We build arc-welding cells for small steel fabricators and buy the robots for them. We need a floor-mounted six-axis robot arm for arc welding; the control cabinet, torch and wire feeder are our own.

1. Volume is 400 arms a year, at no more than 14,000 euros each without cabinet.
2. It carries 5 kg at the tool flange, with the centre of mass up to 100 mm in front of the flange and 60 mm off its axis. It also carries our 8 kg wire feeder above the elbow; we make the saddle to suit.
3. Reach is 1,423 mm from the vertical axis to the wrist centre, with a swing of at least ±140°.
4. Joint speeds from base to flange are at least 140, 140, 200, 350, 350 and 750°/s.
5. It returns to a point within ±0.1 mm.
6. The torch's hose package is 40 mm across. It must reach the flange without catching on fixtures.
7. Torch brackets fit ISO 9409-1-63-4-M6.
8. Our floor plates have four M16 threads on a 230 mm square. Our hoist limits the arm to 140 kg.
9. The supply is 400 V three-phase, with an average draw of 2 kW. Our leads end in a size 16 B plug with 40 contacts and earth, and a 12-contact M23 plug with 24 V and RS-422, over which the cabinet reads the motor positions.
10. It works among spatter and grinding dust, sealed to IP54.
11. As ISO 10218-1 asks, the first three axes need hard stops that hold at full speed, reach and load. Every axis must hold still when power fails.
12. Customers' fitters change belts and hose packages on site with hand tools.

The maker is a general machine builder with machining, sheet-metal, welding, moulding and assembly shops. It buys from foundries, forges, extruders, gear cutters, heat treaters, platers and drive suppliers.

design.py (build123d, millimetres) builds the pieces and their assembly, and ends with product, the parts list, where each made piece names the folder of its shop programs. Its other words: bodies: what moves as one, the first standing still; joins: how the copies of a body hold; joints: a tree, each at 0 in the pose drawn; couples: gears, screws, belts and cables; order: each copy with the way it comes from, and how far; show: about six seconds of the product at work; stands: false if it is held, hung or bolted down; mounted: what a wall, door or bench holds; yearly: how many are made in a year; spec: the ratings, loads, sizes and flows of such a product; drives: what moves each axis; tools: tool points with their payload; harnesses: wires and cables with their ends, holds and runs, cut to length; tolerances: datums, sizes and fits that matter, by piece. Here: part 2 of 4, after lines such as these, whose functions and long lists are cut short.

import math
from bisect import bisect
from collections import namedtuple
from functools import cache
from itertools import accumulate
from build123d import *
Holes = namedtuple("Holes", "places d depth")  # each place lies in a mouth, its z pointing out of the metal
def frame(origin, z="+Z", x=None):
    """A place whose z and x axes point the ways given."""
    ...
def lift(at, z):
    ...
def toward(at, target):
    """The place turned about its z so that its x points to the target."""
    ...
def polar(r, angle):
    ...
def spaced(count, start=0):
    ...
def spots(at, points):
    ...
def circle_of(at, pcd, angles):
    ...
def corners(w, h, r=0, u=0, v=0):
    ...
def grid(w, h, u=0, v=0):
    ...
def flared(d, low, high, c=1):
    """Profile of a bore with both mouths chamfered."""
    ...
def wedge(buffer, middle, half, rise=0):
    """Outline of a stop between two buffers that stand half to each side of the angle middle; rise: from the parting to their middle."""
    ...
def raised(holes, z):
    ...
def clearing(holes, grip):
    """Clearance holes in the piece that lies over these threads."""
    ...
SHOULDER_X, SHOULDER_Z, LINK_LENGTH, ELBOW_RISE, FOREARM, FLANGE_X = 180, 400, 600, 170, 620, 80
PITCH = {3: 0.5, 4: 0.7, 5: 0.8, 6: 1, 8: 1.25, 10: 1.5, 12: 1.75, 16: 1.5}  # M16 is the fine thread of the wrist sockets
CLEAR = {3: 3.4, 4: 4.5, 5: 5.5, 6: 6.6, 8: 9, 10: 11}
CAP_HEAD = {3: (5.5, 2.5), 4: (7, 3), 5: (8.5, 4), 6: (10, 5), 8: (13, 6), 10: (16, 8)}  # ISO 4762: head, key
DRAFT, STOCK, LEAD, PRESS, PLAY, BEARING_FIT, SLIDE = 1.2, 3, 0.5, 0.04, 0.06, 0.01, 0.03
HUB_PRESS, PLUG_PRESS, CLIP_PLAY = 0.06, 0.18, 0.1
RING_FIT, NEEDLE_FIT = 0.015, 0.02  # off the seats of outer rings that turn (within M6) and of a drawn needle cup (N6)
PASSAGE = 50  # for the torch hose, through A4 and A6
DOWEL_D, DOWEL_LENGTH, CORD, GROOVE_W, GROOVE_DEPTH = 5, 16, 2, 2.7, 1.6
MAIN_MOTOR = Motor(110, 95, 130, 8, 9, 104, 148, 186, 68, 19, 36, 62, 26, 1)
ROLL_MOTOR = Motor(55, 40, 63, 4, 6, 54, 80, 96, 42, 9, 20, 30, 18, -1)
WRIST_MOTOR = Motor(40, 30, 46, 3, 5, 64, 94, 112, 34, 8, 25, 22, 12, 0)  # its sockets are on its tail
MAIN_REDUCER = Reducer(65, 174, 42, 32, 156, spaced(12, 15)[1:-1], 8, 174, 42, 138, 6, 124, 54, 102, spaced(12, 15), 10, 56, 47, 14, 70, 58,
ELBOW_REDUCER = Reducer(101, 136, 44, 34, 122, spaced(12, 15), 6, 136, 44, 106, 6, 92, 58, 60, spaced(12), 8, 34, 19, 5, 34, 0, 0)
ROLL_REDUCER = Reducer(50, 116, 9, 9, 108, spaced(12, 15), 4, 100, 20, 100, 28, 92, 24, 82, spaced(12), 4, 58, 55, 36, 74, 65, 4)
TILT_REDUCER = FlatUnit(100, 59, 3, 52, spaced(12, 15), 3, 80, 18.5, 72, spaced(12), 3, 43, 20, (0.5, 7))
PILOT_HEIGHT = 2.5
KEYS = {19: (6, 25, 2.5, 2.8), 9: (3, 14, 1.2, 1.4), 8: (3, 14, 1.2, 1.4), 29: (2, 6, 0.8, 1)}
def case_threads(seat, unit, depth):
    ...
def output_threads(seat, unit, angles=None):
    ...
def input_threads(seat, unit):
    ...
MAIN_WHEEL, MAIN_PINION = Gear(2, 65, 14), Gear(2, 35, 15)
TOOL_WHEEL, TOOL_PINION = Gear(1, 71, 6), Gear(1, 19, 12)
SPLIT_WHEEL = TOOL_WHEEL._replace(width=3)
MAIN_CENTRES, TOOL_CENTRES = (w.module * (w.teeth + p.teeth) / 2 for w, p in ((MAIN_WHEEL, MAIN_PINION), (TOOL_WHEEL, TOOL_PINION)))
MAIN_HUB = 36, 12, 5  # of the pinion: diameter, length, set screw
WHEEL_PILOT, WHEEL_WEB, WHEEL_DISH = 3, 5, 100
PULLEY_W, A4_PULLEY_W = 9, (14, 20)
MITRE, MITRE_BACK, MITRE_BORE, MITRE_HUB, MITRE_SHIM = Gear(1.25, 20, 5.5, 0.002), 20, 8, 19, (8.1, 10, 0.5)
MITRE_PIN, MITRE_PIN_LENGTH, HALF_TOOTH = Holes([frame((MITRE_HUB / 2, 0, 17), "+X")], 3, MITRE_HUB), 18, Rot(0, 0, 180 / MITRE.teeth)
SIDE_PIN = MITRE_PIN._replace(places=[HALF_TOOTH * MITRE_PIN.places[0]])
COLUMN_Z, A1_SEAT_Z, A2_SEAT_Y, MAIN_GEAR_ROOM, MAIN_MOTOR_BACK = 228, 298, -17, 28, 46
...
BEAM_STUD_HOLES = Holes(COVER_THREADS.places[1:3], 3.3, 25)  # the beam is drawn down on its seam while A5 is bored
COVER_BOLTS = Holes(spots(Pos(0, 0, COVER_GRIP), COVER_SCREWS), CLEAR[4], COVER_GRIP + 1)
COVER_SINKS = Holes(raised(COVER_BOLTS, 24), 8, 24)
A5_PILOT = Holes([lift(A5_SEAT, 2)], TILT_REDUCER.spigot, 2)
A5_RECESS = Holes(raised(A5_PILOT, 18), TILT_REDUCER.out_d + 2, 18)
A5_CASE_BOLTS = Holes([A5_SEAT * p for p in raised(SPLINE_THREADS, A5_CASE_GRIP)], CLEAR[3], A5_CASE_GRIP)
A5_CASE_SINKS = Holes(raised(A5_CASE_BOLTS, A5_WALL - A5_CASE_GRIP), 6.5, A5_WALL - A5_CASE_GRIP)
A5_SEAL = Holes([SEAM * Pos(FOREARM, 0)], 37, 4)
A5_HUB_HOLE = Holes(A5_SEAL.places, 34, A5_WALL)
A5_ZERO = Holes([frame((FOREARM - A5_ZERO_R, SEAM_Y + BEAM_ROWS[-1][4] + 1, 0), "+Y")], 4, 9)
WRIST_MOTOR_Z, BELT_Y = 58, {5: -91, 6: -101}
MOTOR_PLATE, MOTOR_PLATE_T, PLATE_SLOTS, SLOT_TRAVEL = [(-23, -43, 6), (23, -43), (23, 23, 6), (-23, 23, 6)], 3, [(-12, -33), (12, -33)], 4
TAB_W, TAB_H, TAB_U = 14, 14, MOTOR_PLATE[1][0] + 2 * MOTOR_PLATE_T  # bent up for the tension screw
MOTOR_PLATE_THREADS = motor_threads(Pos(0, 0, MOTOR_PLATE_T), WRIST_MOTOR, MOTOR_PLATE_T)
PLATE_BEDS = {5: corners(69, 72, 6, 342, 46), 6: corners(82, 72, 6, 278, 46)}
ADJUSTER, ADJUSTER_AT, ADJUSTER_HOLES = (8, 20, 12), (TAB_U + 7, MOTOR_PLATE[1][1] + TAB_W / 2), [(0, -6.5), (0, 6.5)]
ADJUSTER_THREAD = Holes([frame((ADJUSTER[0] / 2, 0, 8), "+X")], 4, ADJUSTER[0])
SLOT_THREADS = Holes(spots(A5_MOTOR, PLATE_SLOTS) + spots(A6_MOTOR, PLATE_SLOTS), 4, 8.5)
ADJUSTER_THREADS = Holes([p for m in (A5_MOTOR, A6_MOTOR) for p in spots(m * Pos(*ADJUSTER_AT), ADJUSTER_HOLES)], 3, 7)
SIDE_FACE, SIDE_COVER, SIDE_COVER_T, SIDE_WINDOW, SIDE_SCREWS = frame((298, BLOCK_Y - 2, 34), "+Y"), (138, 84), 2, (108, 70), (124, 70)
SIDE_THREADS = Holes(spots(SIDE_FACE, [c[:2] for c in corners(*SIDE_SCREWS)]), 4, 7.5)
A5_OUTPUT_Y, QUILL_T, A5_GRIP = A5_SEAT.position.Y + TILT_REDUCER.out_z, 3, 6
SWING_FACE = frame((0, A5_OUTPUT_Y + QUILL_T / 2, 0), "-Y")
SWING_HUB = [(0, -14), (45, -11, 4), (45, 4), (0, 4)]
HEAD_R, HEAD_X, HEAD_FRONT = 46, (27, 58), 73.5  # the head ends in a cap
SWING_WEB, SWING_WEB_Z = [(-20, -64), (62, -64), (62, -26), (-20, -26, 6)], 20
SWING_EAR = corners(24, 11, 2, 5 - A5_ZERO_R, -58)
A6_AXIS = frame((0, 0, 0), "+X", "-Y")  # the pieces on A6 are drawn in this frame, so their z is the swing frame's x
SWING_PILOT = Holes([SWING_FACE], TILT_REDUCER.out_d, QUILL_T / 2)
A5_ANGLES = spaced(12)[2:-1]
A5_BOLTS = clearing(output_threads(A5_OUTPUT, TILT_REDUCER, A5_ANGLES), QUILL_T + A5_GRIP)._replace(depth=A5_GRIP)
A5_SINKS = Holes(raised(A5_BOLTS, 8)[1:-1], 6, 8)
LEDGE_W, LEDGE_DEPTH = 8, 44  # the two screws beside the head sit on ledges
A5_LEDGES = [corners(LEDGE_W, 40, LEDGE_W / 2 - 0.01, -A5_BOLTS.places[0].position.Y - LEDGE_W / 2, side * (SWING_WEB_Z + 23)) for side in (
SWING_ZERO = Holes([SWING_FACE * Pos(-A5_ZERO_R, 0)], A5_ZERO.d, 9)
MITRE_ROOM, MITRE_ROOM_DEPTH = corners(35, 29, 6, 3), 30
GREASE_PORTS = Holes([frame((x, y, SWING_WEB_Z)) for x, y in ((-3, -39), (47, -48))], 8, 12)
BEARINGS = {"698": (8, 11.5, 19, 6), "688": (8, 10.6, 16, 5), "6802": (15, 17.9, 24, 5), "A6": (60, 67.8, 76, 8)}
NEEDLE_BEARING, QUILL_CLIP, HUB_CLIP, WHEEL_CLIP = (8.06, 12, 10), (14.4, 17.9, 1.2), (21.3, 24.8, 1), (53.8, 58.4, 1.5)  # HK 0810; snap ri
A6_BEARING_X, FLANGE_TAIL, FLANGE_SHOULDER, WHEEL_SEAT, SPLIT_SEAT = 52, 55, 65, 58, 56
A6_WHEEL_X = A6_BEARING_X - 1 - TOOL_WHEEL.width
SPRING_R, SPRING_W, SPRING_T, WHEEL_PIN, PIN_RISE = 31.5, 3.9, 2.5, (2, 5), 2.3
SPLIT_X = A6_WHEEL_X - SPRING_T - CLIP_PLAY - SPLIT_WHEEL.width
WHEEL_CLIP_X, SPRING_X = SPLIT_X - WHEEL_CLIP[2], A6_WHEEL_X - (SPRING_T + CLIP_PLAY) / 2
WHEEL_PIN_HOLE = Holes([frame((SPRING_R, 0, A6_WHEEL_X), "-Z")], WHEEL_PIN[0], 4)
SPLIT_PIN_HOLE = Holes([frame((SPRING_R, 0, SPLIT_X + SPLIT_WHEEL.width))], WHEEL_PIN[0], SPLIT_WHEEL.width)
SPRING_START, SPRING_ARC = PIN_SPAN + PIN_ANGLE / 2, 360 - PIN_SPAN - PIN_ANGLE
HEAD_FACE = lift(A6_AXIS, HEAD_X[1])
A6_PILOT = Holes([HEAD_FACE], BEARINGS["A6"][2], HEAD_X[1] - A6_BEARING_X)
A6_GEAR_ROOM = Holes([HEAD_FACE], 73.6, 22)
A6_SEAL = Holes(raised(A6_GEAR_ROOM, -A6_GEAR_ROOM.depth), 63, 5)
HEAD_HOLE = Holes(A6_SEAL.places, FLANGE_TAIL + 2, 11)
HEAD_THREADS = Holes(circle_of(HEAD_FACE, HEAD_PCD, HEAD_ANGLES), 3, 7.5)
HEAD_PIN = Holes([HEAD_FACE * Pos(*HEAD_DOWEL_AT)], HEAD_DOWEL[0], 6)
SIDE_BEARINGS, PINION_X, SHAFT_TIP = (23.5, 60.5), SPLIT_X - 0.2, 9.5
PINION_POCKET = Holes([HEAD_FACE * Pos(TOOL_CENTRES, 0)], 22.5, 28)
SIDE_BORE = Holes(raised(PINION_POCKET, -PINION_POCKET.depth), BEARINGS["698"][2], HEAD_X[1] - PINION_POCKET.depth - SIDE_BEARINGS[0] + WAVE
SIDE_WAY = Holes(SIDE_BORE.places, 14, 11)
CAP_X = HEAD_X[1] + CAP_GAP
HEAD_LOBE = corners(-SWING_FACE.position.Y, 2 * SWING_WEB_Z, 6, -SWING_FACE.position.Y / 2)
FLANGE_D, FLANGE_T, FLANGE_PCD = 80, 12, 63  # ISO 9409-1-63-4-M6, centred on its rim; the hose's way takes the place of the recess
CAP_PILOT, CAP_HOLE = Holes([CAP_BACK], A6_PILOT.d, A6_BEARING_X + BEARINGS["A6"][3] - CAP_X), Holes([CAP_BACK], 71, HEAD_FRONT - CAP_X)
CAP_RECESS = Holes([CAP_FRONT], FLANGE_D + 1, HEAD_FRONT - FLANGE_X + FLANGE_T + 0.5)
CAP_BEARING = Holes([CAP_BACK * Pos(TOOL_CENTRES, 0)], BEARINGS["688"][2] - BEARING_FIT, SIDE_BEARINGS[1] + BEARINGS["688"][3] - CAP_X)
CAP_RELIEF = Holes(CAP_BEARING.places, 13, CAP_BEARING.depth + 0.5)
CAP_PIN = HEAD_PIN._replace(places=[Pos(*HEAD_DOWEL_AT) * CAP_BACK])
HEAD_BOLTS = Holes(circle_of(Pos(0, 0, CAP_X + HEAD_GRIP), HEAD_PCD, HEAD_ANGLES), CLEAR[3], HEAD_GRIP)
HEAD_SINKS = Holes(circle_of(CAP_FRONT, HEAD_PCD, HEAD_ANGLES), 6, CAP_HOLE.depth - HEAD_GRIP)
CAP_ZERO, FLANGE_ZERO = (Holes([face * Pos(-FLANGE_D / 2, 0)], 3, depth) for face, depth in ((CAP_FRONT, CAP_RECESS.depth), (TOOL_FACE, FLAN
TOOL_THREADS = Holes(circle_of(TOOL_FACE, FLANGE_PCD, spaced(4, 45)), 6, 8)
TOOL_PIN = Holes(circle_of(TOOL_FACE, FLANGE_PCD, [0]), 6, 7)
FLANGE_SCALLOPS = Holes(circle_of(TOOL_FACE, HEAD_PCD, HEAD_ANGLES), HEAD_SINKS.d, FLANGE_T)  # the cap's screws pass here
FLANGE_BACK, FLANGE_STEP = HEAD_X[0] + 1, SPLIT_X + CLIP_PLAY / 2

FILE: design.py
FLANGE_OUTSIDE = [(FLANGE_TAIL / 2 - 0.7, FLANGE_BACK), (FLANGE_TAIL / 2, FLANGE_BACK + 2), (FLANGE_TAIL / 2, FLANGE_STEP),
                  ((SPLIT_SEAT - SLIDE) / 2, FLANGE_STEP + LEAD), ((SPLIT_SEAT - SLIDE) / 2, A6_WHEEL_X - 1), (WHEEL_SEAT / 2 - 0.3, A6_WHEEL_X - 1),
                  ((WHEEL_SEAT + HUB_PRESS) / 2, A6_WHEEL_X), ((WHEEL_SEAT + HUB_PRESS) / 2, A6_BEARING_X + 0.2), (BEARINGS["A6"][0] / 2 - 0.3, A6_BEARING_X + 0.2),
                  ((BEARINGS["A6"][0] + BEARING_FIT) / 2, A6_BEARING_X + 0.7), ((BEARINGS["A6"][0] + BEARING_FIT) / 2, A6_BEARING_X + BEARINGS["A6"][3]),
                  (FLANGE_SHOULDER / 2, A6_BEARING_X + BEARINGS["A6"][3]), (FLANGE_SHOULDER / 2, FLANGE_X - FLANGE_T), (FLANGE_D / 2 - LEAD, FLANGE_X - FLANGE_T),
                  (FLANGE_D / 2, FLANGE_X - FLANGE_T + LEAD), (FLANGE_D / 2, FLANGE_X - LEAD), (FLANGE_D / 2 - LEAD, FLANGE_X)]
FLANGE_INSIDE = flared(PASSAGE, FLANGE_BACK, FLANGE_X)
JOURNAL, STUB = (MITRE_BORE + BEARING_FIT) / 2, (MITRE_BORE - BEARING_FIT) / 2  # the bearing in the cap slides on to its stub
SHAFT_NOSE = [(0, SHAFT_TIP), (JOURNAL - 0.4, SHAFT_TIP), (JOURNAL, SHAFT_TIP + LEAD)]
SIDE_SHOULDER, SIDE_END, SHAFT_COLLAR = SIDE_BEARINGS[0] + BEARINGS["698"][3], SIDE_BEARINGS[1] + BEARINGS["688"][3], 10.4
SIDE_SHIM = SIDE_BEARINGS[1] - MITRE_SHIM[2]
SIDE_SHAFT = [*SHAFT_NOSE, (JOURNAL, SIDE_SHOULDER), (SHAFT_COLLAR / 2, SIDE_SHOULDER), (SHAFT_COLLAR / 2, SIDE_SHIM), (STUB, SIDE_SHIM),
              (STUB, SIDE_END - LEAD), (STUB - 0.4, SIDE_END), (0, SIDE_END)]
# On A5, measured from the apex: the quill carries the cross shaft inside, and outside the hub of the wave generator
BELT_Z = {n: -y - TOOL_CENTRES for n, y in BELT_Y.items()}
QUILL_FACE, CROSS_BEARING_Z, HUB_BEARINGS = -A5_OUTPUT_Y - TOOL_CENTRES, MITRE_BACK + MITRE_SHIM[2], (37.5, 42.5)
QUILL_END, CROSS_END, HUB_END = BELT_Z[6] - PULLEY_W / 2 - 0.5, BELT_Z[6] + PULLEY_W / 2, BELT_Z[5] + PULLEY_W / 2
CROSS_SHAFT = [*SHAFT_NOSE, (JOURNAL, CROSS_END - LEAD), (JOURNAL - 0.4, CROSS_END), (0, CROSS_END)]
PULLEY_PIN = Holes([frame((JOURNAL, 0, BELT_Z[6]), "+X")], MITRE_PIN.d, 2 * JOURNAL)
# Only the turning outer rings of the hub's bearings are pressed; the inner rings slide on to the quill.
# Each pair lies between a shoulder and a snap ring; the two snap rings turn past each other, so they have no lugs.
HUB_SEAT, NEEDLE_SEAT = BEARINGS["6802"][2] - RING_FIT, NEEDLE_BEARING[1] - NEEDLE_FIT
QUILL_R, QUILL_NECK, QUILL_WAIST, QUILL_FLOOR = (BEARINGS["6802"][0] - BEARING_FIT) / 2, 16.6, 9, CROSS_BEARING_Z + BEARINGS["698"][3]
QUILL_CLIP_Z, QUILL_STEP = HUB_BEARINGS[1] + BEARINGS["6802"][3], QUILL_FLOOR + 1.5
QUILL_OUTSIDE = [(TILT_REDUCER.out_d / 2 - 0.3, QUILL_FACE - QUILL_T), ((TILT_REDUCER.out_d - PRESS) / 2, QUILL_FACE - QUILL_T + 0.3), ((TILT_REDUCER.out_d - PRESS) / 2, QUILL_FACE),
                 ((TILT_REDUCER.cup - PRESS) / 2, QUILL_FACE), ((TILT_REDUCER.cup - PRESS) / 2, QUILL_FACE + 1), (12, QUILL_FACE + 7), (12, QUILL_STEP),
                 (QUILL_NECK / 2, QUILL_STEP), (QUILL_NECK / 2, HUB_BEARINGS[0]), (QUILL_R, HUB_BEARINGS[0]), (QUILL_R, QUILL_END - LEAD), (QUILL_R - 0.3, QUILL_END)]
QUILL_MOUTH = [(MITRE_HUB / 2 + 2.5, QUILL_FACE - QUILL_T), (MITRE_HUB / 2 + 1, QUILL_FACE - 1.5), (MITRE_HUB / 2 + 1, MITRE_BACK),
               ((BEARINGS["698"][2] - BEARING_FIT) / 2, MITRE_BACK + 1), ((BEARINGS["698"][2] - BEARING_FIT) / 2, QUILL_FLOOR), (6.5, QUILL_FLOOR), (QUILL_WAIST / 2, QUILL_FLOOR + 2)]
QUILL_TIP = [(QUILL_WAIST / 2, QUILL_END - NEEDLE_BEARING[2]), (NEEDLE_SEAT / 2, QUILL_END - NEEDLE_BEARING[2]),
             (NEEDLE_SEAT / 2, QUILL_END - 0.3), (NEEDLE_BEARING[1] / 2 + 0.3, QUILL_END)]
QUILL_BOLTS = Holes(circle_of(Pos(0, 0, QUILL_FACE), TILT_REDUCER.out_pcd, A5_ANGLES), CLEAR[3], QUILL_T)
HUB_D, HUB_BORE, HUB_NOSE = 30, 17.2, [QUILL_FACE + TILT_REDUCER.out_z - z for z in TILT_REDUCER.cam[::-1]]
PULLEY_SEAT, HUB_STEP = 29, HUB_END - PULLEY_W  # the pulley is keyed and bonded, so that it doesn't squeeze the bearing under it
HUB_KEY = frame((PULLEY_SEAT / 2 + KEYS[PULLEY_SEAT][2], 0, BELT_Z[5]), "+X")
HUB_OUTSIDE = [(TILT_REDUCER.bore / 2 - 0.3, HUB_NOSE[0]), ((TILT_REDUCER.bore + PRESS) / 2, HUB_NOSE[0] + LEAD), ((TILT_REDUCER.bore + PRESS) / 2, HUB_NOSE[1]),
               (HUB_D / 2, HUB_NOSE[1]), (HUB_D / 2, HUB_STEP - LEAD), (HUB_D / 2 - 0.15, HUB_STEP), ((PULLEY_SEAT - SLIDE) / 2, HUB_STEP),
               ((PULLEY_SEAT - SLIDE) / 2, HUB_END - LEAD), (PULLEY_SEAT / 2 - LEAD, HUB_END)]
HUB_INSIDE = [(HUB_BORE / 2, HUB_NOSE[0]), (HUB_BORE / 2, HUB_BEARINGS[0] - 0.5), (11, HUB_BEARINGS[0] - 0.5), (11, HUB_BEARINGS[0]),
              (HUB_SEAT / 2, HUB_BEARINGS[0]), (HUB_SEAT / 2, HUB_END - LEAD), (BEARINGS["6802"][2] / 2 + LEAD, HUB_END)]


# ================================================================ features
def sketch(points, at=Pos()):
    """An outline with its corners rounded, on the plane of a place."""
    if sum(a[0] * b[1] - b[0] * a[1] for a, b in zip(points, points[1:] + points[:1])) < 0:
        points = points[::-1]
    with BuildSketch(Plane(at)) as drawn:
        Polygon(*[p[:2] for p in points], align=None)
        for u, v, r in (p for p in points if len(p) > 2 and p[2]):
            fillet(drawn.vertices().sort_by_distance((u, v, 0))[0], r)
    return drawn.sketch


def turn(profile, at=Pos(), mode=Mode.ADD):
    """Revolves a profile of (radius, z) about the z axis of a place."""
    revolve(sketch(profile, at * Rot(90, 0, 0)), Axis(at), mode=mode)


def pad(points, at, height, mode=Mode.ADD):
    extrude(sketch(points, at), amount=height, mode=mode)


def drafted(points, at, *heights, edge=0):
    """An outline drawn out to one or both sides of the parting with the foundry's draft, its far edges rounded."""
    with BuildPart() as block:
        for h in heights:
            extrude(sketch(points), amount=h, taper=DRAFT)
            if edge:
                fillet(block.faces().sort_by(Axis.Z)[-1 if h > 0 else 0].edges(), edge)
    return at * block.part


def blend(r):
    """Fillets the corners where the last feature meets the casting."""
    fillet(edges(Select.NEW), r)


def boss(at, d, height, above=STOCK):
    """A round cast boss under a face that is machined; its flank slopes, so that the cut leaves no square edge."""
    turn([(0, -height), (d / 2 + height, -height), (d / 2 - above, above), (0, above)], at)


def ridge(at, w, h):
    """Trims a cast face that lies along the pull (the place's y) to its stock and draft."""
    rise = h / 2 * math.tan(math.radians(DRAFT))
    roof = [(-h / 2, STOCK - 1), (0, STOCK - 1 + rise), (h / 2, STOCK - 1), (h / 2, 12), (-h / 2, 12)]
    extrude(sketch(roof, at * frame((0, 0, 0), "+X")), amount=w / 2, both=True, mode=Mode.SUBTRACT)


def cut_round(profile, places):
    with BuildPart() as tool:
        turn(profile)
    add([p * tool.part for p in places], mode=Mode.SUBTRACT)


def drill(*sets):
    for h in sets:
        with Locations(*h.places):
            Cylinder(h.d / 2, h.depth, align=(Align.CENTER, Align.CENTER, Align.MAX), mode=Mode.SUBTRACT)


def bore(*sets):
    """Seats with a lead-in chamfer."""
    for h in sets:
        cut_round([(0, 0), (h.d / 2 + LEAD, 0), (h.d / 2, -LEAD), (h.d / 2, -h.depth), (0, -h.depth)], h.places)


def tap(*sets):
    """Blind threads, drilled two pitches deeper."""
    for h in sets:
        core, floor = (h.d - PITCH[h.d]) / 2, h.depth + 2 * PITCH[h.d]
        cut_round([(0, 0), (h.d / 2, 0), (h.d / 2, -h.depth), (core, -h.depth), (core, -floor), (0, -floor)], h.places)


def face_groove(*sets):
    for h in sets:
        cut_round(corners(GROOVE_W, 2 * h.depth, 0, h.d / 2), h.places)


def spot_face(holes, d, height=6):
    drill(Holes(raised(holes, height), d, height))


def rod(d, low, high, mode=Mode.ADD):
    with Locations((0, 0, (low + high) / 2)):
        Cylinder(d / 2, high - low, mode=mode)


def hexagon(flats, low, high, mode=Mode.ADD):
    pad([polar(flats / math.sqrt(3), a) for a in spaced(6)], Pos(0, 0, low), high - low, mode)


def section(x, y0, y1, z0, z1, n, mid, slope, side):
    """The outline across X at x: y0 to y1 wide at height mid, z0 to z1 high; n from 2, an ellipse, to 6, nearly square."""
    y, half, edges = (y0 + y1) / 2, (y1 - y0) / 2, []
    for high in (z1 - mid, z0 - mid):
        lean = min(slope * abs(high), 0.6 * half)
        turns = [k * math.pi / 400 for k in range(401)]
        rise = [abs(math.sin(t)) ** (2 / n) if 0 < k < 400 else 0 for k, t in enumerate(turns)]
        fine = [Vector(x, y + (half - lean * r) * math.copysign(abs(math.cos(t)) ** (2 / n), math.cos(t)), mid + high * r) for t, r in zip(turns, rise)]
        run = [0, *accumulate((b - a).length for a, b in zip(fine, fine[1:]))]
        marks = [(bisect(run, s := run[-1] * k / 12) - 1, s) for k in range(1, 12)]
        points = [fine[0], *(fine[i] + (fine[i + 1] - fine[i]) * ((s - run[i]) / (run[i + 1] - run[i])) for i, s in marks), fine[-1]]
        ways = [Vector(0, -lean, way * high).normalized() * (run[-1] / 12) for way in (1, -1)]
        edges.append(Edge.make_spline(points, ways, parameters=list(range(13)), scale=False))
    return Wire([edges[side < 0], Edge.make_line((x, y0, mid), (x, y1, mid))] if side else edges)


def rounded(row, depth, how):
    """Rows that close an end: a barrel about "y" or "z", or "flat" with an edge of that radius."""
    x, y0, y1, z0, z1, n, mid = row
    y, out = (y0 + y1) / 2, []
    for f in (0.12, 0.2, 0.3, 0.4, 0.5, 0.6, 0.7, 0.8, 0.87, 0.93, 0.97, 0.99, 1):
        crown = 1 - (1 - f) ** 4 * 1.3
        fy, fz = {"y": (crown, f), "z": (f, crown), "flat": (1, 1)}[how]
        edge = abs(depth) * (1 - f) * (how == "flat")
        out.append((x + depth * (1 - math.sqrt(1 - f * f)), y + (y0 - y) * fy + edge, y + (y1 - y) * fy - edge,
                    mid + (z0 - mid) * fz + edge, mid + (z1 - mid) * fz - edge, n, mid))
    return out


def even(rows, count=40):
    """Rows at even steps, on curves that pass through the given ones and never overshoot them."""
    steps = [math.hypot(b[0] - a[0], max(abs(v - u) for u, v in zip(a[1:5], b[1:5]))) for a, b in zip(rows, rows[1:])]
    rates = [[(v - u) / h for u, v in zip(a, b)] for a, b, h in zip(rows, rows[1:], steps)]
    slopes = [rates[0], *([2 * p * q / (p + q) if p * q > 0 else 0 for p, q in zip(a, b)] for a, b in zip(rates, rates[1:])), rates[-1]]
    out = []
    for i in range(count):
        s, k = i * sum(steps) / (count - 1), 0
        while k < len(steps) - 1 and s > steps[k]:
            s, k = s - steps[k], k + 1
        t, h = s / steps[k], steps[k]
        out.append([(1 + 2 * t) * (1 - t) ** 2 * a + t * (1 - t) ** 2 * h * p + t * t * (3 - 2 * t) * b + t * t * (t - 1) * h * q
                    for a, b, p, q in zip(rows[k], rows[k + 1], slopes[k], slopes[k + 1])])
    return out


def flowing(rows, at, start, end, side=0):
    """A smooth body along X through rows (x, y0, y1, z0, z1, n, mid); side 1 or -1 gives the half above or below mid."""
    rows = even(rounded(rows[0], *start) + rows[1:-1] + rounded(rows[-1], -end[0], end[1])[::-1])
    near = [(rows[max(k - 1, 0)], rows[min(k + 1, len(rows) - 1)]) for k in range(len(rows))]
    steep = [min(math.hypot(1, max(abs(b[1] - a[1]), abs(b[2] - a[2])) / (b[0] - a[0])), 4) for a, b in near]
    return Solid.make_loft([at * section(*r, math.tan(math.radians(DRAFT + 0.3)) * s, side) for r, s in zip(rows, steep)])


def tooth_flank(gear, virtual=1):
    """Radius and half angle of an involute tooth at its root and at three points of its flank."""
    teeth = gear.teeth * virtual
    pitch = gear.module * teeth / 2
    base, root, tip = pitch * math.cos(math.radians(20)), pitch - 1.25 * gear.module, pitch + gear.module
    involute = lambda r: math.tan(math.acos(base / r)) - math.acos(base / r)
    half = lambda r: math.degrees((math.pi / 2 - gear.thinning) / teeth + involute(pitch) - involute(max(r, base)))
    foot = max(base, root + 0.1)
    return [(r, half(r)) for r in (root, foot, (foot + tip) / 2, tip)]


def tooth_edges(up, down, beyond):
    """Up one flank, down the other, and along the root to the point beyond."""
    return [Edge.make_line(*up[:2]), Edge.make_three_point_arc(*up[1:]), Edge.make_line(up[-1], down[0]),
            Edge.make_three_point_arc(*down[:3]), Edge.make_line(*down[2:]), Edge.make_line(down[-1], beyond)]


def toothed(gear, z):
    """The blank of a spur gear from z upward, with one tooth on +x."""
    flank, edges = tooth_flank(gear), []
    for a in spaced(gear.teeth):
        up = [Vector(*polar(r, a - h), z) for r, h in flank]
        down = [Vector(*polar(r, a + h), z) for r, h in flank[::-1]]
        beyond = Vector(*polar(flank[0][0], a + 360 / gear.teeth - flank[0][1]), z)
        edges += tooth_edges(up, down, beyond)
    extrude(Face(Wire(edges)), amount=gear.width, dir=(0, 0, 1))


# ================================================================ castings
@cache
def base_casting():
    with BuildPart() as base:
        turn(BASE_DRUM)
        add(drafted(corners(139.5, BOX_W, 12, BOX_X + 64), Pos(0, 0, -STOCK), BOX_H + STOCK, edge=5))
        blend(8)
        turn(BASE_TROUGH, mode=Mode.SUBTRACT)
        add(drafted(corners(FOOT, FOOT, 22), Pos(0, 0, -STOCK), FOOT_T + STOCK, edge=1))
        blend(3)
        for place in ANCHORS.places:
            boss(place, ANCHOR_BOSS, 2, 2)
        add(drafted(A1_STOP, Pos(0, 0, TROUGH_Z), BASE_H - TROUGH_Z - 1))
    return base.part


@cache
def base_room():
    with BuildPart() as room:
        turn(BASE_ROOM)
        pad(corners(*WINDOW, 8), lift(BOX_FACE, 10), -82)
        pad(corners(WINDOW[0], WINDOW[1] - 16, 8, 0, 8), lift(BOX_FACE, 10), -130)
        pad(corners(EARTH_BAR_SIZE[0] + 6, 16, 7), lift(EARTH_BAR, 2), -5, Mode.SUBTRACT)
        for place in FLOOR_THREADS.places:
            pad(corners(30, 16, 7.5, -7), lift(toward(place, FLOOR), STOCK), -18, Mode.SUBTRACT)
    return room.part


def make_base():
    with BuildPart() as base:
        add(base_casting())
        add(base_room(), mode=Mode.SUBTRACT)
        split(bisect_by=Plane.XY, keep=Keep.TOP)
        split(bisect_by=Plane.XY.offset(BOSS_Z), keep=Keep.BOTTOM)
        split(bisect_by=Plane(BOX_FACE), keep=Keep.BOTTOM)
        turn(corners(40, 10, 0, BASE_R - 10, BASE_H + 5), mode=Mode.SUBTRACT)
        bore(BASE_PILOT, A1_TUBE_GLAND)
        drill(BOLT_ROOM, A1_BOLTS, ANCHORS, FOOT_PINS, ZERO_NOTCH, A1_TUBE_HOLE, FLOOR_RECESS, A1_SUMP, A1_DRAIN, A1_DRAIN_WAY, DRAIN_PORT)
        spot_face(ANCHORS, ANCHOR_BOSS + 2)
        pad(EARTH_BAR_PAD, EARTH_BAR, 6, Mode.SUBTRACT)
        tap(PLATE_THREADS, A1_TUBE_THREADS, FLOOR_THREADS, EARTH_BAR_THREADS)
    return base.part


def gauge_ear(port, inward):
    """The cast ear round a gauge port; the axis lies above (1) or below it (-1)."""
    x, y, z = port.places[0].position
    add(drafted(corners(*GAUGE_EAR, x, z + inward * (GAUGE_EAR[1] - GAUGE_EAR[0]) / 2), frame((0, 0, 0), "-Y"), -y, -y - port.depth))


@cache
def column_casting():
    parting = frame((0, 0, 0), "-Y")
    with BuildPart() as column:
        turn(BELL, Rot(0, 0, 180))
        turn(PEDESTAL, Pos(-MAIN_CENTRES, 0))
        add(drafted(WEB, parting, -WEB_Y[0], -WEB_Y[1], edge=3))
        blend(6)
        turn([(0, STOCK), (DRUM_R - 0.5, STOCK), (DRUM_R, A2_SEAT_Y), (DRUM_R - 1, A2_SEAT_Y - DRUM_Y, 9), (0, A2_SEAT_Y - DRUM_Y)], A2_SEAT)
        blend(6)
        add(drafted(corners(MOTOR_PAD, MOTOR_PAD, 10, SHOULDER_X - MAIN_CENTRES, SHOULDER_Z), parting, 10, -A2_PAD.position.Y - STOCK))
        add(drafted(corners(MOTOR_PAD + 2, 24, 3, -MAIN_CENTRES, A1_PAD.position.Z - 8), parting, MOTOR_PAD / 2, -MOTOR_PAD / 2))
        add(drafted(A2_STOP, parting * Pos(SHOULDER_X, SHOULDER_Z), A2_BUFFER.height / 2 - A2_BUFFER_Y))
        add(drafted(DOG_BOSS, parting, DOG_FOOT[1] / 2, -DOG_FOOT[1] / 2, edge=3))
        gauge_ear(A2_GAUGE_PORT, -1)
        for x, tip, width in COLUMN_LUGS:
            add(drafted(corners(width, 33, 5, x, COLUMN_Z + 8.5), parting, -tip, edge=2))
            blend(6)
        x, y, z = COLUMN_BRACKET.position
        add(drafted(corners(BRACKET_W + 22, 24, 3, x - 2, z - 8), parting, A1_TUBE_FLANGE[0] / 2 + 2, -y - BRACKET_FOOT + BRACKET_HEEL))
        ridge(BELL_ROOM.places[0], 400, 2 * DISC_R + 4)
    return column.part


def make_column():
    with BuildPart() as column:
        add(column_casting())
        split(bisect_by=Plane.XY.offset(COLUMN_Z), keep=Keep.TOP)
        for field, face in zip(MOTOR_FIELDS, (A1_PAD, A2_PAD)):
            pad(field, face, 8, Mode.SUBTRACT)
        pad(COLUMN_BRACKET_PAD, COLUMN_BRACKET, 6, Mode.SUBTRACT)
        pad(COLUMN_CLAMP_PAD, COLUMN_CLAMP.places[0], 9, Mode.SUBTRACT)
        spot_face(GEAR_ROOMS[1], 2 * DRUM_R + 1, STOCK + 0.5)
        drill(BELL_ROOM, ROOF_HOLE, *PINION_ROOMS, A2_OIL, A1_FILL, A1_LEVEL, LEVEL_WAY)
        bore(*GEAR_ROOMS, *MOTOR_PILOTS, A1_SEAL)
        face_groove(*MOTOR_GROOVES)
        for port in (A2_OIL, A1_FILL):
            spot_face(port, OIL_SPOT)
        spot_face(A1_LEVEL, OIL_SPOT, 15)
        spot_face(EYE_THREAD, EYE_SPOT)
        pad(DOG_POCKET, DOG, -DOG_FOOT[2], Mode.SUBTRACT)
        drill(A2_GAUGE_PORT, A2_GAUGE_WAY)
        tap(*MAIN_CASE_THREADS, *MAIN_MOTOR_THREADS, EYE_THREAD, A2_BUFFER_THREADS, DOG_THREADS, COLUMN_CLAMP, COLUMN_BRACKET_THREADS, RISER_THREADS, COLUMN_EARTH, GAUGE_THREADS)
    return column.part


LINK_LOFT = frame((0, 0, 0), "-X", "+Z")


@cache
def link_casting():
    parting = frame((0, 0, 0), "+X")  # u is the link's y, v its z
    rows = [(z, outer, inner, -half, half, LINK_FULLNESS, 0) for z, outer, inner, half in LINK_ROWS]
    with BuildPart() as link:
        add(flowing(rows, LINK_LOFT, (LINK_ROWS[0][3], "y"), (LINK_ROWS[-1][3], "y")))
        for face, r in HUB_BOSSES:
            turn([(0, -22), (r, -22), (r, 5), (0, 5)], face)
            blend(4)
            ridge(face * Rot(0, 0, 90), 2 * r + 10, 2 * r + 10)
        for place in LINK_CLAMPS.places:
            add(drafted(corners(30, CLAMP_PAD[1], 2, place.position.Y + 15 - STOCK, place.position.Z), parting, CLAMP_PAD[0] / 2, -CLAMP_PAD[0] / 2))
            blend(4)
        for buffer, half, end, hub, side, gusset in ((A2_BUFFER, A2_LUG, LUG_ENDS[0], 0, 1, 0), (A3_BUFFER, A3_LUG, LUG_ENDS[1], LINK_LENGTH, -1, 28)):
            near, far = (hub + side * v for _, v in wedge(buffer, 90, half)[:2])  # the lugs that meet the buffers
            y = end.position.Y
            lug = drafted([(-92, near), (y, near, 3), (y, far, 3), *[(-45, far, 30)] * (gusset > 0), (-96, far + side * gusset)], parting, 36, -36)
            faces = wedge(buffer._replace(radius=buffer.radius + 15, width=60), 90 * side, half)
            add(lug & Solid.extrude(sketch(faces, frame((0, 0, hub), "-Y")).face(), (0, -100, 0)))
            blend(3)
    return link.part


@cache
def link_room():
    rows = [(min(max(z, LINK_ROOM[0]), LINK_ROOM[1]), outer + LINK_WALL, inner - LINK_WALL, LINK_WALL - half, half - LINK_WALL, 4, 0)
            for z, outer, inner, half in LINK_ROWS[1:-2]]
    with BuildPart() as room:
        add(flowing(rows, LINK_LOFT, (12, "flat"), (12, "flat")))
        for place in LINK_CLAMPS.places:  # metal round the clamps' threads
            turn([(0, 0), (15, 0), (11, -23, 4), (0, -23)], place, Mode.SUBTRACT)
        for bed in LUG_BEDS:
            extrude(sketch(bed, frame((0, 0, 0), "+X")), amount=LINK_ROWS[0][3], both=True, mode=Mode.SUBTRACT)
        with Locations(*CORE_HOLES.places):
            Cylinder(CORE_HOLES.d / 2 - STOCK, 44)
    return room.part

def make_link_arm():
    with BuildPart() as link:
        add(link_casting())
        add(link_room(), mode=Mode.SUBTRACT)
        for seat, (_, r) in zip(HUB_PILOTS, HUB_BOSSES):
            spot_face(seat, 2 * r + 2)
        for place in LINK_CLAMPS.places:
            pad(CLAMP_FIELD, place, 5, Mode.SUBTRACT)
        spot_face(CORE_HOLES, CORE_SPOT, 8)
        spot_face(LINK_EARTH, EARTH_SPOT)
        drill(*DISHES, A2_BOLTS, A2_SINKS, A3_BOLTS, LUG_NOTCHES, LINK_EARTH, STUD_HOLES)
        bore(*HUB_PILOTS, *CAP_SEATS, CORE_HOLES)
        tap(LINK_CLAMPS)
    return link.part


@cache
def arm_casting():
    with BuildPart() as arm:
        turn(BARREL, A4_AXIS)
        ridge(REAR_FACE * Rot(0, 0, 90), 170, 170)
        ridge(MOUTH, 170, 170)
        add(drafted(NECK, frame((0, 0, 0), "-Y"), -NECK_Y[0], -NECK_Y[1], edge=4))
        blend(3)
        turn([(0, STOCK), (ELBOW_R - 0.3, STOCK), (ELBOW_R, A3_SEAT_Y), (ELBOW_R - 1, A3_SEAT_Y - ELBOW_Y, 8), (0, A3_SEAT_Y - ELBOW_Y)], A3_SEAT)
        blend(5)
        add(drafted(wedge(A3_BUFFER, *A3_SECTOR, -A3_BUFFER_Y), frame((0, 0, 0), "-Y"), A3_BUFFER.height / 2 - A3_BUFFER_Y))
        add(drafted(BELT_CASE, frame((0, 0, 0), "-Y"), -BELT_CASE_Y, edge=2))
        gauge_ear(A3_GAUGE_PORT, 1)
    return arm.part


@cache
def arm_room():
    with BuildPart() as room:
        turn(BARREL_ROOM, A4_AXIS)
        pad(A4_BELT_ROOM, lift(REAR_FACE, BARREL_BACK), -BARREL_BACK - A4_BELT_FLOOR)
        pad(FEEDER_PAD, A4_SEAT, 28, Mode.SUBTRACT)
    return room.part


def make_arm_housing():
    with BuildPart() as arm:
        add(arm_casting())
        add(arm_room(), mode=Mode.SUBTRACT)
        pad(corners(170, 170), MOUTH, 12, Mode.SUBTRACT)
        pad(corners(260, 144), REAR_FACE, 12, Mode.SUBTRACT)
        for side in (-1, 1):
            pad(corners(80, 10, 0, 0, side * (BARREL_FLATS[0] / 2 + 5)), MOUTH, -BARREL_FLATS[1], Mode.SUBTRACT)
        turn([(MOUTH_SPIGOT / 2, 1), (MOUTH_SPIGOT / 2, -MOUTH_STEP.depth), (MOUTH_STEP.d / 2, -MOUTH_STEP.depth), (MOUTH_STEP.d / 2, 1)], MOUTH, Mode.SUBTRACT)
        pad(A4_PLATE_BED, REAR_FACE, -A4_PLATE_T, Mode.SUBTRACT)
        pad(NOSE_FIELD, NOSE_SIDE, -NOSE_W, Mode.SUBTRACT)
        spot_face(A3_PILOT, 2 * ELBOW_R + 2)
        spot_face(A4_PILOT, ROLL_REDUCER.od + 2)
        spot_face(ARM_EARTH, EARTH_SPOT)
        drill(A3_RECESS, A3_OIL, A3_GAUGE_PORT, A4_ZERO, DUCT, DUCT_SEAT, SLEEVE_THREADS, TIE_POST)
        bore(A3_PILOT, A3_MOTOR_PILOT, A4_PILOT, MOUTH_BORE)
        face_groove(A3_MOTOR_GROOVE)
        tap(A3_CASE_THREADS, A3_MOTOR_THREADS, A3_BUFFER_THREADS, ARM_CLAMP, ARM_EARTH, REAR_THREADS, A4_SLOT_THREADS, SOCKET_PLATE_THREADS, A4_CASE_THREADS, FEEDER_THREADS)
    return arm.part


@cache
def beam_skin(side):
    """The forearm's beam (-1) or its belt cover (1) as cast, with their seam on z = 0."""
    rows = [(x, low, high, -depth, crown, COVER_FULLNESS if side > 0 else 6, -side * SEAM_STOCK) for x, low, high, crown, depth in BEAM_ROWS]
    return flowing(rows, Pos(), side=side, **BEAM_ENDS)


def seam_face(shape):
    return shape.faces().filter_by(lambda f: f.bounding_box().size.Z < 0.01 and abs(f.center().Z) < 0.01).sort_by(SortBy.AREA)[-1]


@cache
def wrist_casting():
    with BuildPart() as wrist:
        add(SEAM * beam_skin(-1))
        add(drafted(BLOCK, lift(SEAM, -4), SEAM_Y + 4 - BLOCK_Y, edge=10))
    return wrist.part


@cache
def wrist_room():
    bay_depth = BAY_Y - SEAM_Y
    with BuildPart() as room:
        pad(BAY, lift(SEAM, STOCK), -STOCK - bay_depth)
        pad(SIDE_BAY, lift(SEAM, -bay_depth), BAY_Y - TROUGH_R - 8)
        add([drafted(outline, lift(SEAM, STOCK), -STOCK - BELT_FLOOR) for outline in (BELT_ROOM, ROOT_ROOM)])
        add(drafted(BEAM_ROOM, SEAM, -BEAM_FLOOR, edge=4))
        drill(Holes(raised(COVER_THREADS, STOCK), COVER_BOSS, BEAM_DEPTH))
        pad(corners(*SIDE_WINDOW, 10), lift(SIDE_FACE, 3), -16)
    return room.part


@cache
def wrist_trough():
    """The open trough on A4, in which the torch hose lies."""
    with BuildPart() as trough:
        pad([(-TROUGH_R - 2, -60), (TROUGH_R + 2, -60), (TROUGH_R, TROUGH_ROOF, 28), (-TROUGH_R, TROUGH_ROOF, 28)], lift(RING, 14), 182)
    return trough.part


def make_wrist_housing():
    with BuildPart() as wrist:
        add(wrist_casting())
        add([wrist_room(), wrist_trough()], mode=Mode.SUBTRACT)
        split(bisect_by=Plane(SEAM), keep=Keep.BOTTOM)
        split(bisect_by=Plane(WRIST_BACK), keep=Keep.BOTTOM)
        split(bisect_by=Plane(SIDE_FACE), keep=Keep.BOTTOM)
        for n, bed in PLATE_BEDS.items():
            pad(bed, lift(SEAM, 1), -1 - PLATE_FLOORS[n], Mode.SUBTRACT)
        drill(A5_RECESS, A5_HUB_HOLE, A5_CASE_BOLTS, A5_CASE_SINKS, A5_ZERO, WRIST_DOWELS, WRIST_DUCT, BEAM_STUD_HOLES)
        bore(A5_PILOT, A5_SEAL)
        tap(WRIST_THREADS, COVER_THREADS, SLOT_THREADS, ADJUSTER_THREADS, SIDE_THREADS)
    return wrist.part


@cache
def cover_room(boss_d=COVER_BOSS):
    rows = [[x, low + COVER_WALL + 1, high - COVER_WALL - 1, -BEAM_DEPTH, crown - COVER_WALL, COVER_FULLNESS, -STOCK] for x, low, high, crown, _ in BEAM_ROWS]
    rows[0][0], rows[-1][0] = WRIST_X + 8, rows[-1][0] - COVER_WALL - 1
    with BuildPart() as hollow:
        add(flowing(rows, Pos(), (16, "flat"), (BEAM_ENDS["end"][0] - COVER_WALL - 1, "z"), side=1))
        for place in spots(Pos(), COVER_SCREWS):
            turn([(0, -5), (boss_d / 2 - 1, -5), (boss_d / 2, 30), (0, 30)], place, Mode.SUBTRACT)
    return hollow.part


@cache
def cover_shell():
    with BuildPart() as cover:
        add(beam_skin(1))
        add(cover_room(), mode=Mode.SUBTRACT)
        split(bisect_by=Plane.XY, keep=Keep.TOP)
    return cover.part


def make_belt_cover():
    with BuildPart() as cover:
        add(cover_shell())
        drill(COVER_SINKS, COVER_BOLTS)
    return cover.part


@cache
def swing_casting():
    with BuildPart() as swing:
        turn(SWING_HUB, SWING_FACE)
        add(drafted(SWING_WEB, Pos(), SWING_WEB_Z, -SWING_WEB_Z, edge=3))
        add(drafted(SWING_EAR, Pos(), 7, -7))
        ridge(SWING_FACE, 140, 96)
        turn([(0, HEAD_X[0] - 1), (HEAD_R, HEAD_X[0] + 2, 5), (HEAD_R, HEAD_X[1] + 4), (0, HEAD_X[1] + 4)], A6_AXIS * Rot(0, 0, 180))
        ridge(HEAD_FACE, 140, 100)
    return swing.part


def make_swing_frame():
    with BuildPart() as swing:
        add(swing_casting())
        split(bisect_by=Plane(SWING_FACE), keep=Keep.BOTTOM)
        split(bisect_by=Plane(HEAD_FACE), keep=Keep.BOTTOM)
        pad(MITRE_ROOM, SWING_FACE, -MITRE_ROOM_DEPTH, Mode.SUBTRACT)
        for ledge in A5_LEDGES:
            pad(ledge, HEAD_FACE, -LEDGE_DEPTH, Mode.SUBTRACT)
        bore(SWING_PILOT, A6_PILOT, A6_SEAL)
        drill(A6_GEAR_ROOM, HEAD_HOLE, PINION_POCKET, SIDE_BORE, SIDE_WAY, HEAD_PIN, A5_BOLTS, A5_SINKS, SWING_ZERO, GREASE_PORTS)
        tap(HEAD_THREADS)
    return swing.part


# ================================================================ turned and hobbed pieces
def wheel_holes(unit):
    return Holes(circle_of(frame((0, 0, WHEEL_PILOT), "-Z"), unit.in_pcd, spaced(6)), CLEAR[unit.in_screw], WHEEL_WEB)


def set_screw_hole(hub, motor):
    return Holes([frame((hub[0] / 2, 0, -hub[1] / 2), "+X")], hub[2], hub[0] / 2 - motor.shaft / 4)


def wheel(gear, unit):
    """Gear wheel on a reducer's hollow input; z = 0 is the face toward the reducer."""
    with BuildPart() as part:
        toothed(gear, 0)
        rod(unit.bore, 0, gear.width, Mode.SUBTRACT)
        bore(Holes([frame((0, 0, 0), "-Z")], unit.collar, WHEEL_PILOT))
        if gear.width > WHEEL_PILOT + WHEEL_WEB:
            rod(WHEEL_DISH, WHEEL_PILOT + WHEEL_WEB, gear.width, Mode.SUBTRACT)
        drill(wheel_holes(unit))
    return part.part


def keyway(shaft, low, high):
    width, _, _, depth = KEYS[shaft]
    pad(corners(shaft / 2 + depth, width, 0, (shaft / 2 + depth) / 2), Pos(0, 0, low), high - low, Mode.SUBTRACT)


def clip_groove(clip, z, in_bore=False):
    turn(corners(4, clip[2] + CLIP_PLAY, 0, clip[1] / 2 - 2 if in_bore else clip[0] / 2 + 2, z + clip[2] / 2), mode=Mode.SUBTRACT)


def pinion(gear, hub, motor):
    with BuildPart() as part:
        toothed(gear, 0)
        rod(hub[0], -hub[1], 0)
        bore(Holes([frame((0, 0, -hub[1]), "-Z")], motor.shaft, hub[1] + gear.width))
        keyway(motor.shaft, -hub[1], gear.width)
        drill(set_screw_hole(hub, motor))
    return part.part


def make_main_wheel():
    return wheel(MAIN_WHEEL, MAIN_REDUCER)


def make_main_pinion():
    return pinion(MAIN_PINION, MAIN_HUB, MAIN_MOTOR)


def make_a6_wheel():
    with BuildPart() as part:
        toothed(TOOL_WHEEL, A6_WHEEL_X)
        rod(FLANGE_SHOULDER, A6_WHEEL_X, A6_BEARING_X)
        bore(Holes([Pos(0, 0, A6_BEARING_X)], WHEEL_SEAT, A6_BEARING_X - A6_WHEEL_X))
        drill(WHEEL_PIN_HOLE)
    return part.part


def make_a6_split_wheel():
    with BuildPart() as part:
        toothed(SPLIT_WHEEL, SPLIT_X)
        bore(Holes([Pos(0, 0, SPLIT_X + SPLIT_WHEEL.width)], SPLIT_SEAT, SPLIT_WHEEL.width))
        drill(SPLIT_PIN_HOLE)
    return part.part


def make_wheel_spring():
    """As it sits, spread by its two pins; free, it closes by WIND_UP."""
    with BuildPart() as spring:
        revolve(sketch(corners(SPRING_W, SPRING_T, 0, SPRING_R), Rot(90, 0, 0)), Axis.Z, SPRING_ARC)
    return spring.part


def make_a6_pinion_shaft():
    with BuildPart() as shaft:
        turn(SIDE_SHAFT)
        toothed(TOOL_PINION, PINION_X)
        drill(SIDE_PIN)
    return shaft.part


def make_a6_cross_shaft():
    with BuildPart() as shaft:
        turn(CROSS_SHAFT)
        drill(MITRE_PIN, PULLEY_PIN)
    return shaft.part


def make_quill():
    with BuildPart() as quill:
        turn(QUILL_OUTSIDE + (QUILL_MOUTH + QUILL_TIP)[::-1])
        clip_groove(QUILL_CLIP, QUILL_CLIP_Z)
        drill(QUILL_BOLTS)
    return quill.part


def make_pulley_key():
    """Square, with its top on z = 0."""
    width, length, *_ = KEYS[PULLEY_SEAT]
    with BuildPart() as key:
        with BuildSketch():
            SlotOverall(length, width, rotation=90)
        extrude(amount=-width)
    return key.part


def make_a5_input_hub():
    with BuildPart() as hub:
        turn(HUB_OUTSIDE + HUB_INSIDE[::-1])
        clip_groove(HUB_CLIP, QUILL_CLIP_Z, in_bore=True)
        add(HUB_KEY * make_pulley_key(), mode=Mode.SUBTRACT)
    return hub.part


def make_a1_stop_buffer():
    with BuildPart() as cup:
        turn(CUP_OUTSIDE + CUP_INSIDE[::-1])
    return cup.part


def make_a1_cable_tube():
    with BuildPart() as tube:
        turn(A1_TUBE_OUTSIDE + A1_TUBE_INSIDE[::-1])
        drill(A1_TUBE_BOLTS, A1_TUBE_NOTCH)
    return tube.part


def make_cable_riser():
    with BuildPart() as riser:
        turn(RISER_OUTSIDE + RISER_INSIDE[::-1])
        split(bisect_by=Plane.YZ.offset(RISER_FLAT), keep=Keep.BOTTOM)
        drill(RISER_BOLTS)
    return riser.part


def make_a4_hollow_shaft():
    with BuildPart() as shaft:
        turn(SHAFT_BACK + SHAFT_FRONT + SHAFT_INSIDE[::-1])
        drill(A4_BOLTS)
        tap(SHAFT_THREADS)
    return shaft.part


def make_hub_cap():
    with BuildPart() as cap:
        turn(CAP_PROFILE)
        drill(CAP_THREAD)
    return cap.part


def make_wrist_ring():
    with BuildPart() as ring:
        turn(RING_PROFILE)
        bore(RING_SEAT, Holes([Pos(0, 0, RING_T)], PASSAGE, RING_T))
        drill(RING_BOLTS, RING_SINKS, RING_PINS, RING_ZERO, RING_DUCT, SHAFT_BOLTS)
        tap(RING_PLUG)
    return ring.part


def make_tool_flange():
    """In one piece with the hollow shaft of A6."""
    with BuildPart() as flange:
        turn(FLANGE_OUTSIDE + FLANGE_INSIDE[::-1])
        clip_groove(WHEEL_CLIP, WHEEL_CLIP_X)
        drill(TOOL_PIN, FLANGE_SCALLOPS, FLANGE_ZERO)
        tap(TOOL_THREADS)
    return flange.part


# ================================================================ milled blocks
def block_holes(size, points, screw):
    return Holes(spots(Pos(0, 0, size[2]), points), CLEAR[screw], size[2])


def block(size, points, screw, port):
    with BuildPart() as part:
        Box(*size, align=(Align.CENTER, Align.CENTER, Align.MIN))
        drill(block_holes(size, points, screw), port)
    return part.part


def make_belt_adjuster():
    return block(ADJUSTER, ADJUSTER_HOLES, ADJUSTER_THREADS.d, ADJUSTER_THREAD)


def make_gauge_seat():
    return block(GAUGE_SEAT, GAUGE_HOLES, GAUGE_THREADS.d, GAUGE_PORT)

def make_stop_dog():
    with BuildPart() as dog:
        pad(DOG_OUTLINE, Pos(), -DOG_FOOT[2])
        pad(DOG_BLADE, Pos(), DOG_H)
        drill(DOG_BOLTS, DOG_SINKS, A1_BUFFER_THREADS)
    return dog.part


def head_outline():
    with BuildSketch() as outline:
        Circle(HEAD_R)
        add(sketch(HEAD_LOBE))
        fillet(outline.vertices().filter_by(lambda v: 0 < v.X < HEAD_R), 6.5)
    return outline.sketch


def make_head_cap():
    with BuildPart() as cap:
        extrude(Pos(0, 0, CAP_X) * head_outline(), amount=CAP_HOLE.depth, dir=(0, 0, 1))
        bore(CAP_PILOT, CAP_BEARING, CAP_RECESS)
        drill(CAP_HOLE, CAP_RELIEF, CAP_PIN, CAP_ZERO, HEAD_BOLTS, HEAD_SINKS)
    return cap.part


# ================================================================ sheet pieces
def plate(outline, t, holes, windows=()):
    """A flat piece. outline: corners, or a diameter; holes: {diameter: points}."""
    with BuildPart() as part:
        if isinstance(outline, list):
            pad(outline, Pos(), t)
        else:
            rod(outline, 0, t)
        drill(*[Holes(spots(Pos(0, 0, t), points), d, t) for d, points in holes.items()])
        for window in windows:
            pad(window, Pos(), t, Mode.SUBTRACT)
    return part.part


def make_connector_plate():
    holes = {CLEAR[5]: PLATE_SCREWS, DATA_CUTOUT: [DATA_AT], **PANEL_TAPPED}
    return plate(corners(*PLATE, 6), PLATE_T, holes, [corners(*POWER_CUTOUT, 2, *POWER_AT)])


def make_floor_plate():
    return plate(FLOOR_D, FLOOR_T, {CLEAR[5]: FLOOR_SCREWS, BASE_BRACKET_THREADS.d: [(p.position.X, p.position.Y) for p in BASE_BRACKET_THREADS.places]})


def make_pressure_ring():
    inside, outside, t = PRESSURE_RING
    return plate(outside, t, {inside: [(0, 0)], A3_BOLTS.d: [polar(ELBOW_REDUCER.out_pcd / 2, a) for a in ELBOW_REDUCER.out_angles]})


def make_rear_cover():
    return plate(REAR_COVER_D, REAR_COVER_T, {CLEAR[4]: REAR_SCREWS, SHAFT_TAIL + 1.5: [(0, 0)]}, [corners(40, REAR_COVER_D, 0, REAR_COVER_FLAT + 20)])


def make_socket_plate():
    return plate(SOCKET_PLATE, REAR_COVER_T, {CLEAR[5]: SOCKET_PLATE_SCREWS, SOCKET_THREADS.d: WRIST_SOCKETS})


def make_side_cover():
    return plate(corners(*SIDE_COVER, 7), SIDE_COVER_T, {CLEAR[4]: grid(*SIDE_SCREWS)})


def motor_plate_blank(outline, motor=WRIST_MOTOR, holes=MOTOR_PLATE_THREADS, slots=PLATE_SLOTS, screw=4):
    with BuildPart() as part:
        pad(outline, Pos(), holes.depth)
        rod(motor.pilot + 0.3, 0, holes.depth, Mode.SUBTRACT)
        drill(holes)
        with BuildSketch(), Locations(*slots):
            SlotCenterToCenter(SLOT_TRAVEL, CLEAR[screw])
        extrude(amount=holes.depth, mode=Mode.SUBTRACT)
    return part.part


def make_a4_motor_plate():
    return motor_plate_blank(A4_PLATE, ROLL_MOTOR, A4_PLATE_THREADS, A4_PLATE_SLOTS, A4_SLOT_THREADS.d)


def make_motor_plate():
    t, root = MOTOR_PLATE_T, MOTOR_PLATE[1][0] - 1
    side = [(root, 0), (TAB_U, 0, 2 * t), (TAB_U, TAB_H), (TAB_U - t, TAB_H), (TAB_U - t, t, t), (root, t)]
    with BuildPart() as part:
        add(motor_plate_blank(MOTOR_PLATE))
        extrude(sketch(side, frame((0, ADJUSTER_AT[1], 0), "-Y")), amount=TAB_W / 2, both=True)
    return part.part


def make_cable_bracket():
    t, heel, top = BRACKET_T, BRACKET_FOOT - BRACKET_HEEL, BRACKET_H
    tip = heel - t + BRACKET_TONGUE
    side = [(-BRACKET_HEEL, 0), (heel, 0, 2 * t), (heel, top - t, t), (tip, top - t), (tip, top), (heel - t, top, 2 * t), (heel - t, t, t), (-BRACKET_HEEL, t)]
    with BuildPart() as bracket:
        extrude(sketch(side, frame((0, 0, 0), "+X")), amount=BRACKET_W / 2, both=True)
        drill(Holes(spots(Pos(0, 0, t), BRACKET_HOLES), CLEAR[5], t))
        pad(corners(*TIE_SLOT, 1, 0, TIE_V), Pos(0, 0, top), -t, Mode.SUBTRACT)
    return bracket.part


def make_sleeve():
    """Rolled round z, with its seam on -x."""
    length, right, left = SLEEVE_NOTCH
    with BuildPart() as sleeve:
        rod(2 * (SLEEVE_R + SLEEVE_T), 0, SLEEVE_LENGTH)
        rod(2 * SLEEVE_R, 0, SLEEVE_LENGTH, Mode.SUBTRACT)
        for low, high, height in ((-SLEEVE_GAP / 2, SLEEVE_GAP / 2, SLEEVE_LENGTH), (-right, left, length)):
            pad([(0, 0), polar(100, 180 + low), polar(100, 180 + high)], Pos(), height, Mode.SUBTRACT)
        drill(FEEDER_HOLES)
        for place in SLEEVE_HOLES.places:
            pad(corners(SLEEVE_HOLES.d, SLEEVE_HOLES.d + SLEEVE_SLOT, 2), place, -SLEEVE_HOLES.depth, Mode.SUBTRACT)
    return sleeve.part


def make_cover_gasket():
    with BuildPart() as gasket:
        extrude(seam_face(cover_shell()), amount=GASKET_FREE, dir=(0, 0, 1))
        split(bisect_by=Plane.YZ.offset(WRIST_X + 0.5), keep=Keep.TOP)
        drill(Holes(spots(Pos(0, 0, GASKET_FREE), COVER_SCREWS), COVER_SHIM[1], GASKET_FREE))
    return gasket.part


def make_resolver_board():
    return plate(corners(*BOARD), BOARD_T, {3.2: grid(*BOARD_SCREWS)})


# ================================================================ bought motors and reducers
def motor_outline(m, notched):
    """Square frame; along the body its corners are cut back for the screws."""
    a, b = m.side / 2, m.pcd / math.sqrt(8) - CAP_HEAD[m.screw][0] / 2 - 0.6
    quarter = [(a, b, 1), (b, b, CAP_HEAD[m.screw][0] / 2), (b, a, 1)] if notched else [(a, a, a - m.pcd / math.sqrt(8))]
    return [(u * c - v * s, u * s + v * c, r) for c, s in ((1, 0), (0, 1), (-1, 0), (0, -1)) for u, v, r in quarter]


def motor_sockets(m):
    """Mouths of the angled power and resolver sockets."""
    if not m.way:
        return [frame((u, -m.socket / 2, -m.length - m.socket / 2), "-Y") for u in (-8, 8)]
    return [frame((m.side / 2 + m.socket / 2 + 1, m.way * m.socket / 2, m.socket / 2 + 2 - m.brake + k * (m.socket + 6)), (0, m.way, 0), "+Z") for k in (1, 0)]


def socket_housing(m, mouth):
    if m.way:
        pad(corners(m.socket, m.socket, m.socket / 2 - 1), mouth, -m.socket)
        pad(corners(m.socket - 4, m.socket, 0, 0, -m.way * m.socket / 2), lift(mouth, -2), 4 - m.socket)


def make_motor_stator(m):
    with BuildPart() as stator:
        pad(motor_outline(m, False), Pos(), -m.flange)
        pad(motor_outline(m, True), Pos(), -m.stator)
        rod(m.pilot - PLAY, 0, PILOT_HEIGHT)
        socket_housing(m, motor_sockets(m)[0])
        pad(motor_outline(m, True), Pos(0, 0, -m.stator), -m.socket, Mode.SUBTRACT)
        rod(m.rotor + 1, 4 - m.stator, -m.flange - 4, Mode.SUBTRACT)
        rod(m.shaft + 0.1, -m.stator, PILOT_HEIGHT, Mode.SUBTRACT)
        drill(Holes(circle_of(Pos(), m.pcd, spaced(4, 45)), CLEAR[m.screw], m.flange))
    return stator.part


def make_motor_brake(m):
    with BuildPart() as brake:
        pad(motor_outline(m, True), Pos(0, 0, -m.stator), m.stator - m.brake)
        chamfer(brake.faces().sort_by(Axis.Z)[0].edges(), 0.8)
        socket_housing(m, motor_sockets(m)[1])
        rod(m.shaft + 0.6, -m.brake, -m.stator, Mode.SUBTRACT)
    return brake.part


def make_motor_resolver(m):
    with BuildPart() as cap:
        turn([(0, -m.length), (m.cap / 2, -m.length, m.cap / 14), (m.cap / 2, -m.brake), (0, -m.brake)])
        rod(m.cap / 2 + 1, 3 - m.length, -m.brake, Mode.SUBTRACT)
        for mouth in motor_sockets(m) * (not m.way):
            pad(corners(14, m.socket - 1, 1, 0, 1.5), mouth, -m.socket)
    return cap.part


def make_motor_rotor(m):
    with BuildPart() as rotor:
        rod(m.shaft, 4 - m.length, m.reach)
        chamfer(rotor.faces().sort_by(Axis.Z)[-1].edges(), LEAD)
        rod(m.rotor, 4.5 - m.stator, -m.flange - 4.5)
        rod(m.cap / 2, 4 - m.length, -m.brake - 1)
        width, length, rise, _ = KEYS[m.shaft]
        pad(corners(width, length, width / 2 - 0.1, 0, m.reach - length / 2 - width / 4), frame((0, 0, 0), "+X"), m.shaft / 2 + rise)
    return rotor.part


def make_reducer_case(u):
    with BuildPart() as case:
        rod(u.od, 0, u.flange)
        chamfer(case.edges().filter_by(GeomType.CIRCLE), 1.5 if u.grip < u.flange else 0.3)
        rod(u.body - 3 * (u.grip < u.flange), 0, u.top)
        rod(u.spigot - PLAY, -u.depth, 0)
        rod(u.out_d + 0.1, 2, u.top, Mode.SUBTRACT)  # the output turns in here on its bearings
        rod(u.shaft + 0.2, -u.depth, 2, Mode.SUBTRACT)
        bolts = clearing(case_threads(Pos(), u, 0), u.grip)
        drill(bolts)
        if u.grip < u.flange:
            spot_face(bolts, CAP_HEAD[u.screw][0] + 0.6, u.flange - u.grip)
            turn(corners(2 * GROOVE_DEPTH, GROOVE_W, 0, u.spigot / 2, -u.depth / 2), mode=Mode.SUBTRACT)
    return case.part


def face_ring(u):
    """Mean diameter of the O-ring in a cycloidal reducer's output face; on a hollow unit it lies between the oil and the screws."""
    return u.out_pcd - 2 * u.out_screw if u.in_pcd else u.out_d - 6


def make_reducer_output(u):
    with BuildPart() as output:
        rod(u.out_d - PLAY, 2.1, u.out_z)
        chamfer(output.edges().filter_by(GeomType.CIRCLE), LEAD)
        rod(u.shaft + 0.6, 2, u.out_z - 5, Mode.SUBTRACT)
        rod(1.3 * u.shaft + 0.6, 2, u.out_z / 2 + 0.2, Mode.SUBTRACT)
        if u is not ELBOW_REDUCER:
            rod(u.bore, 2, u.out_z, Mode.SUBTRACT)
        if u.grip < u.flange:
            turn(corners(GROOVE_W, 2 * GROOVE_DEPTH, 0, face_ring(u) / 2, u.out_z), mode=Mode.SUBTRACT)
        drill(output_threads(Pos(), u))
    return output.part


def make_reducer_input(u):
    with BuildPart() as shaft:
        rod(u.shaft, -u.end, u.out_z - 5.3)
        rod(1.3 * u.shaft, 2.1, u.out_z / 2)  # eccentric or wave generator
        if u.in_pcd:
            rod(u.collar, -u.end, -u.depth - 0.3)
            drill(input_threads(Pos(), u))
        if u is ROLL_REDUCER:
            rod(u.shaft - PLAY, -u.end - WHEEL_PILOT, -u.end)
        rod(u.bore, -u.end - WHEEL_PILOT, u.out_z, Mode.SUBTRACT)
        if u is ELBOW_REDUCER:
            keyway(u.bore, -u.end, 24 - u.end)
    return shaft.part
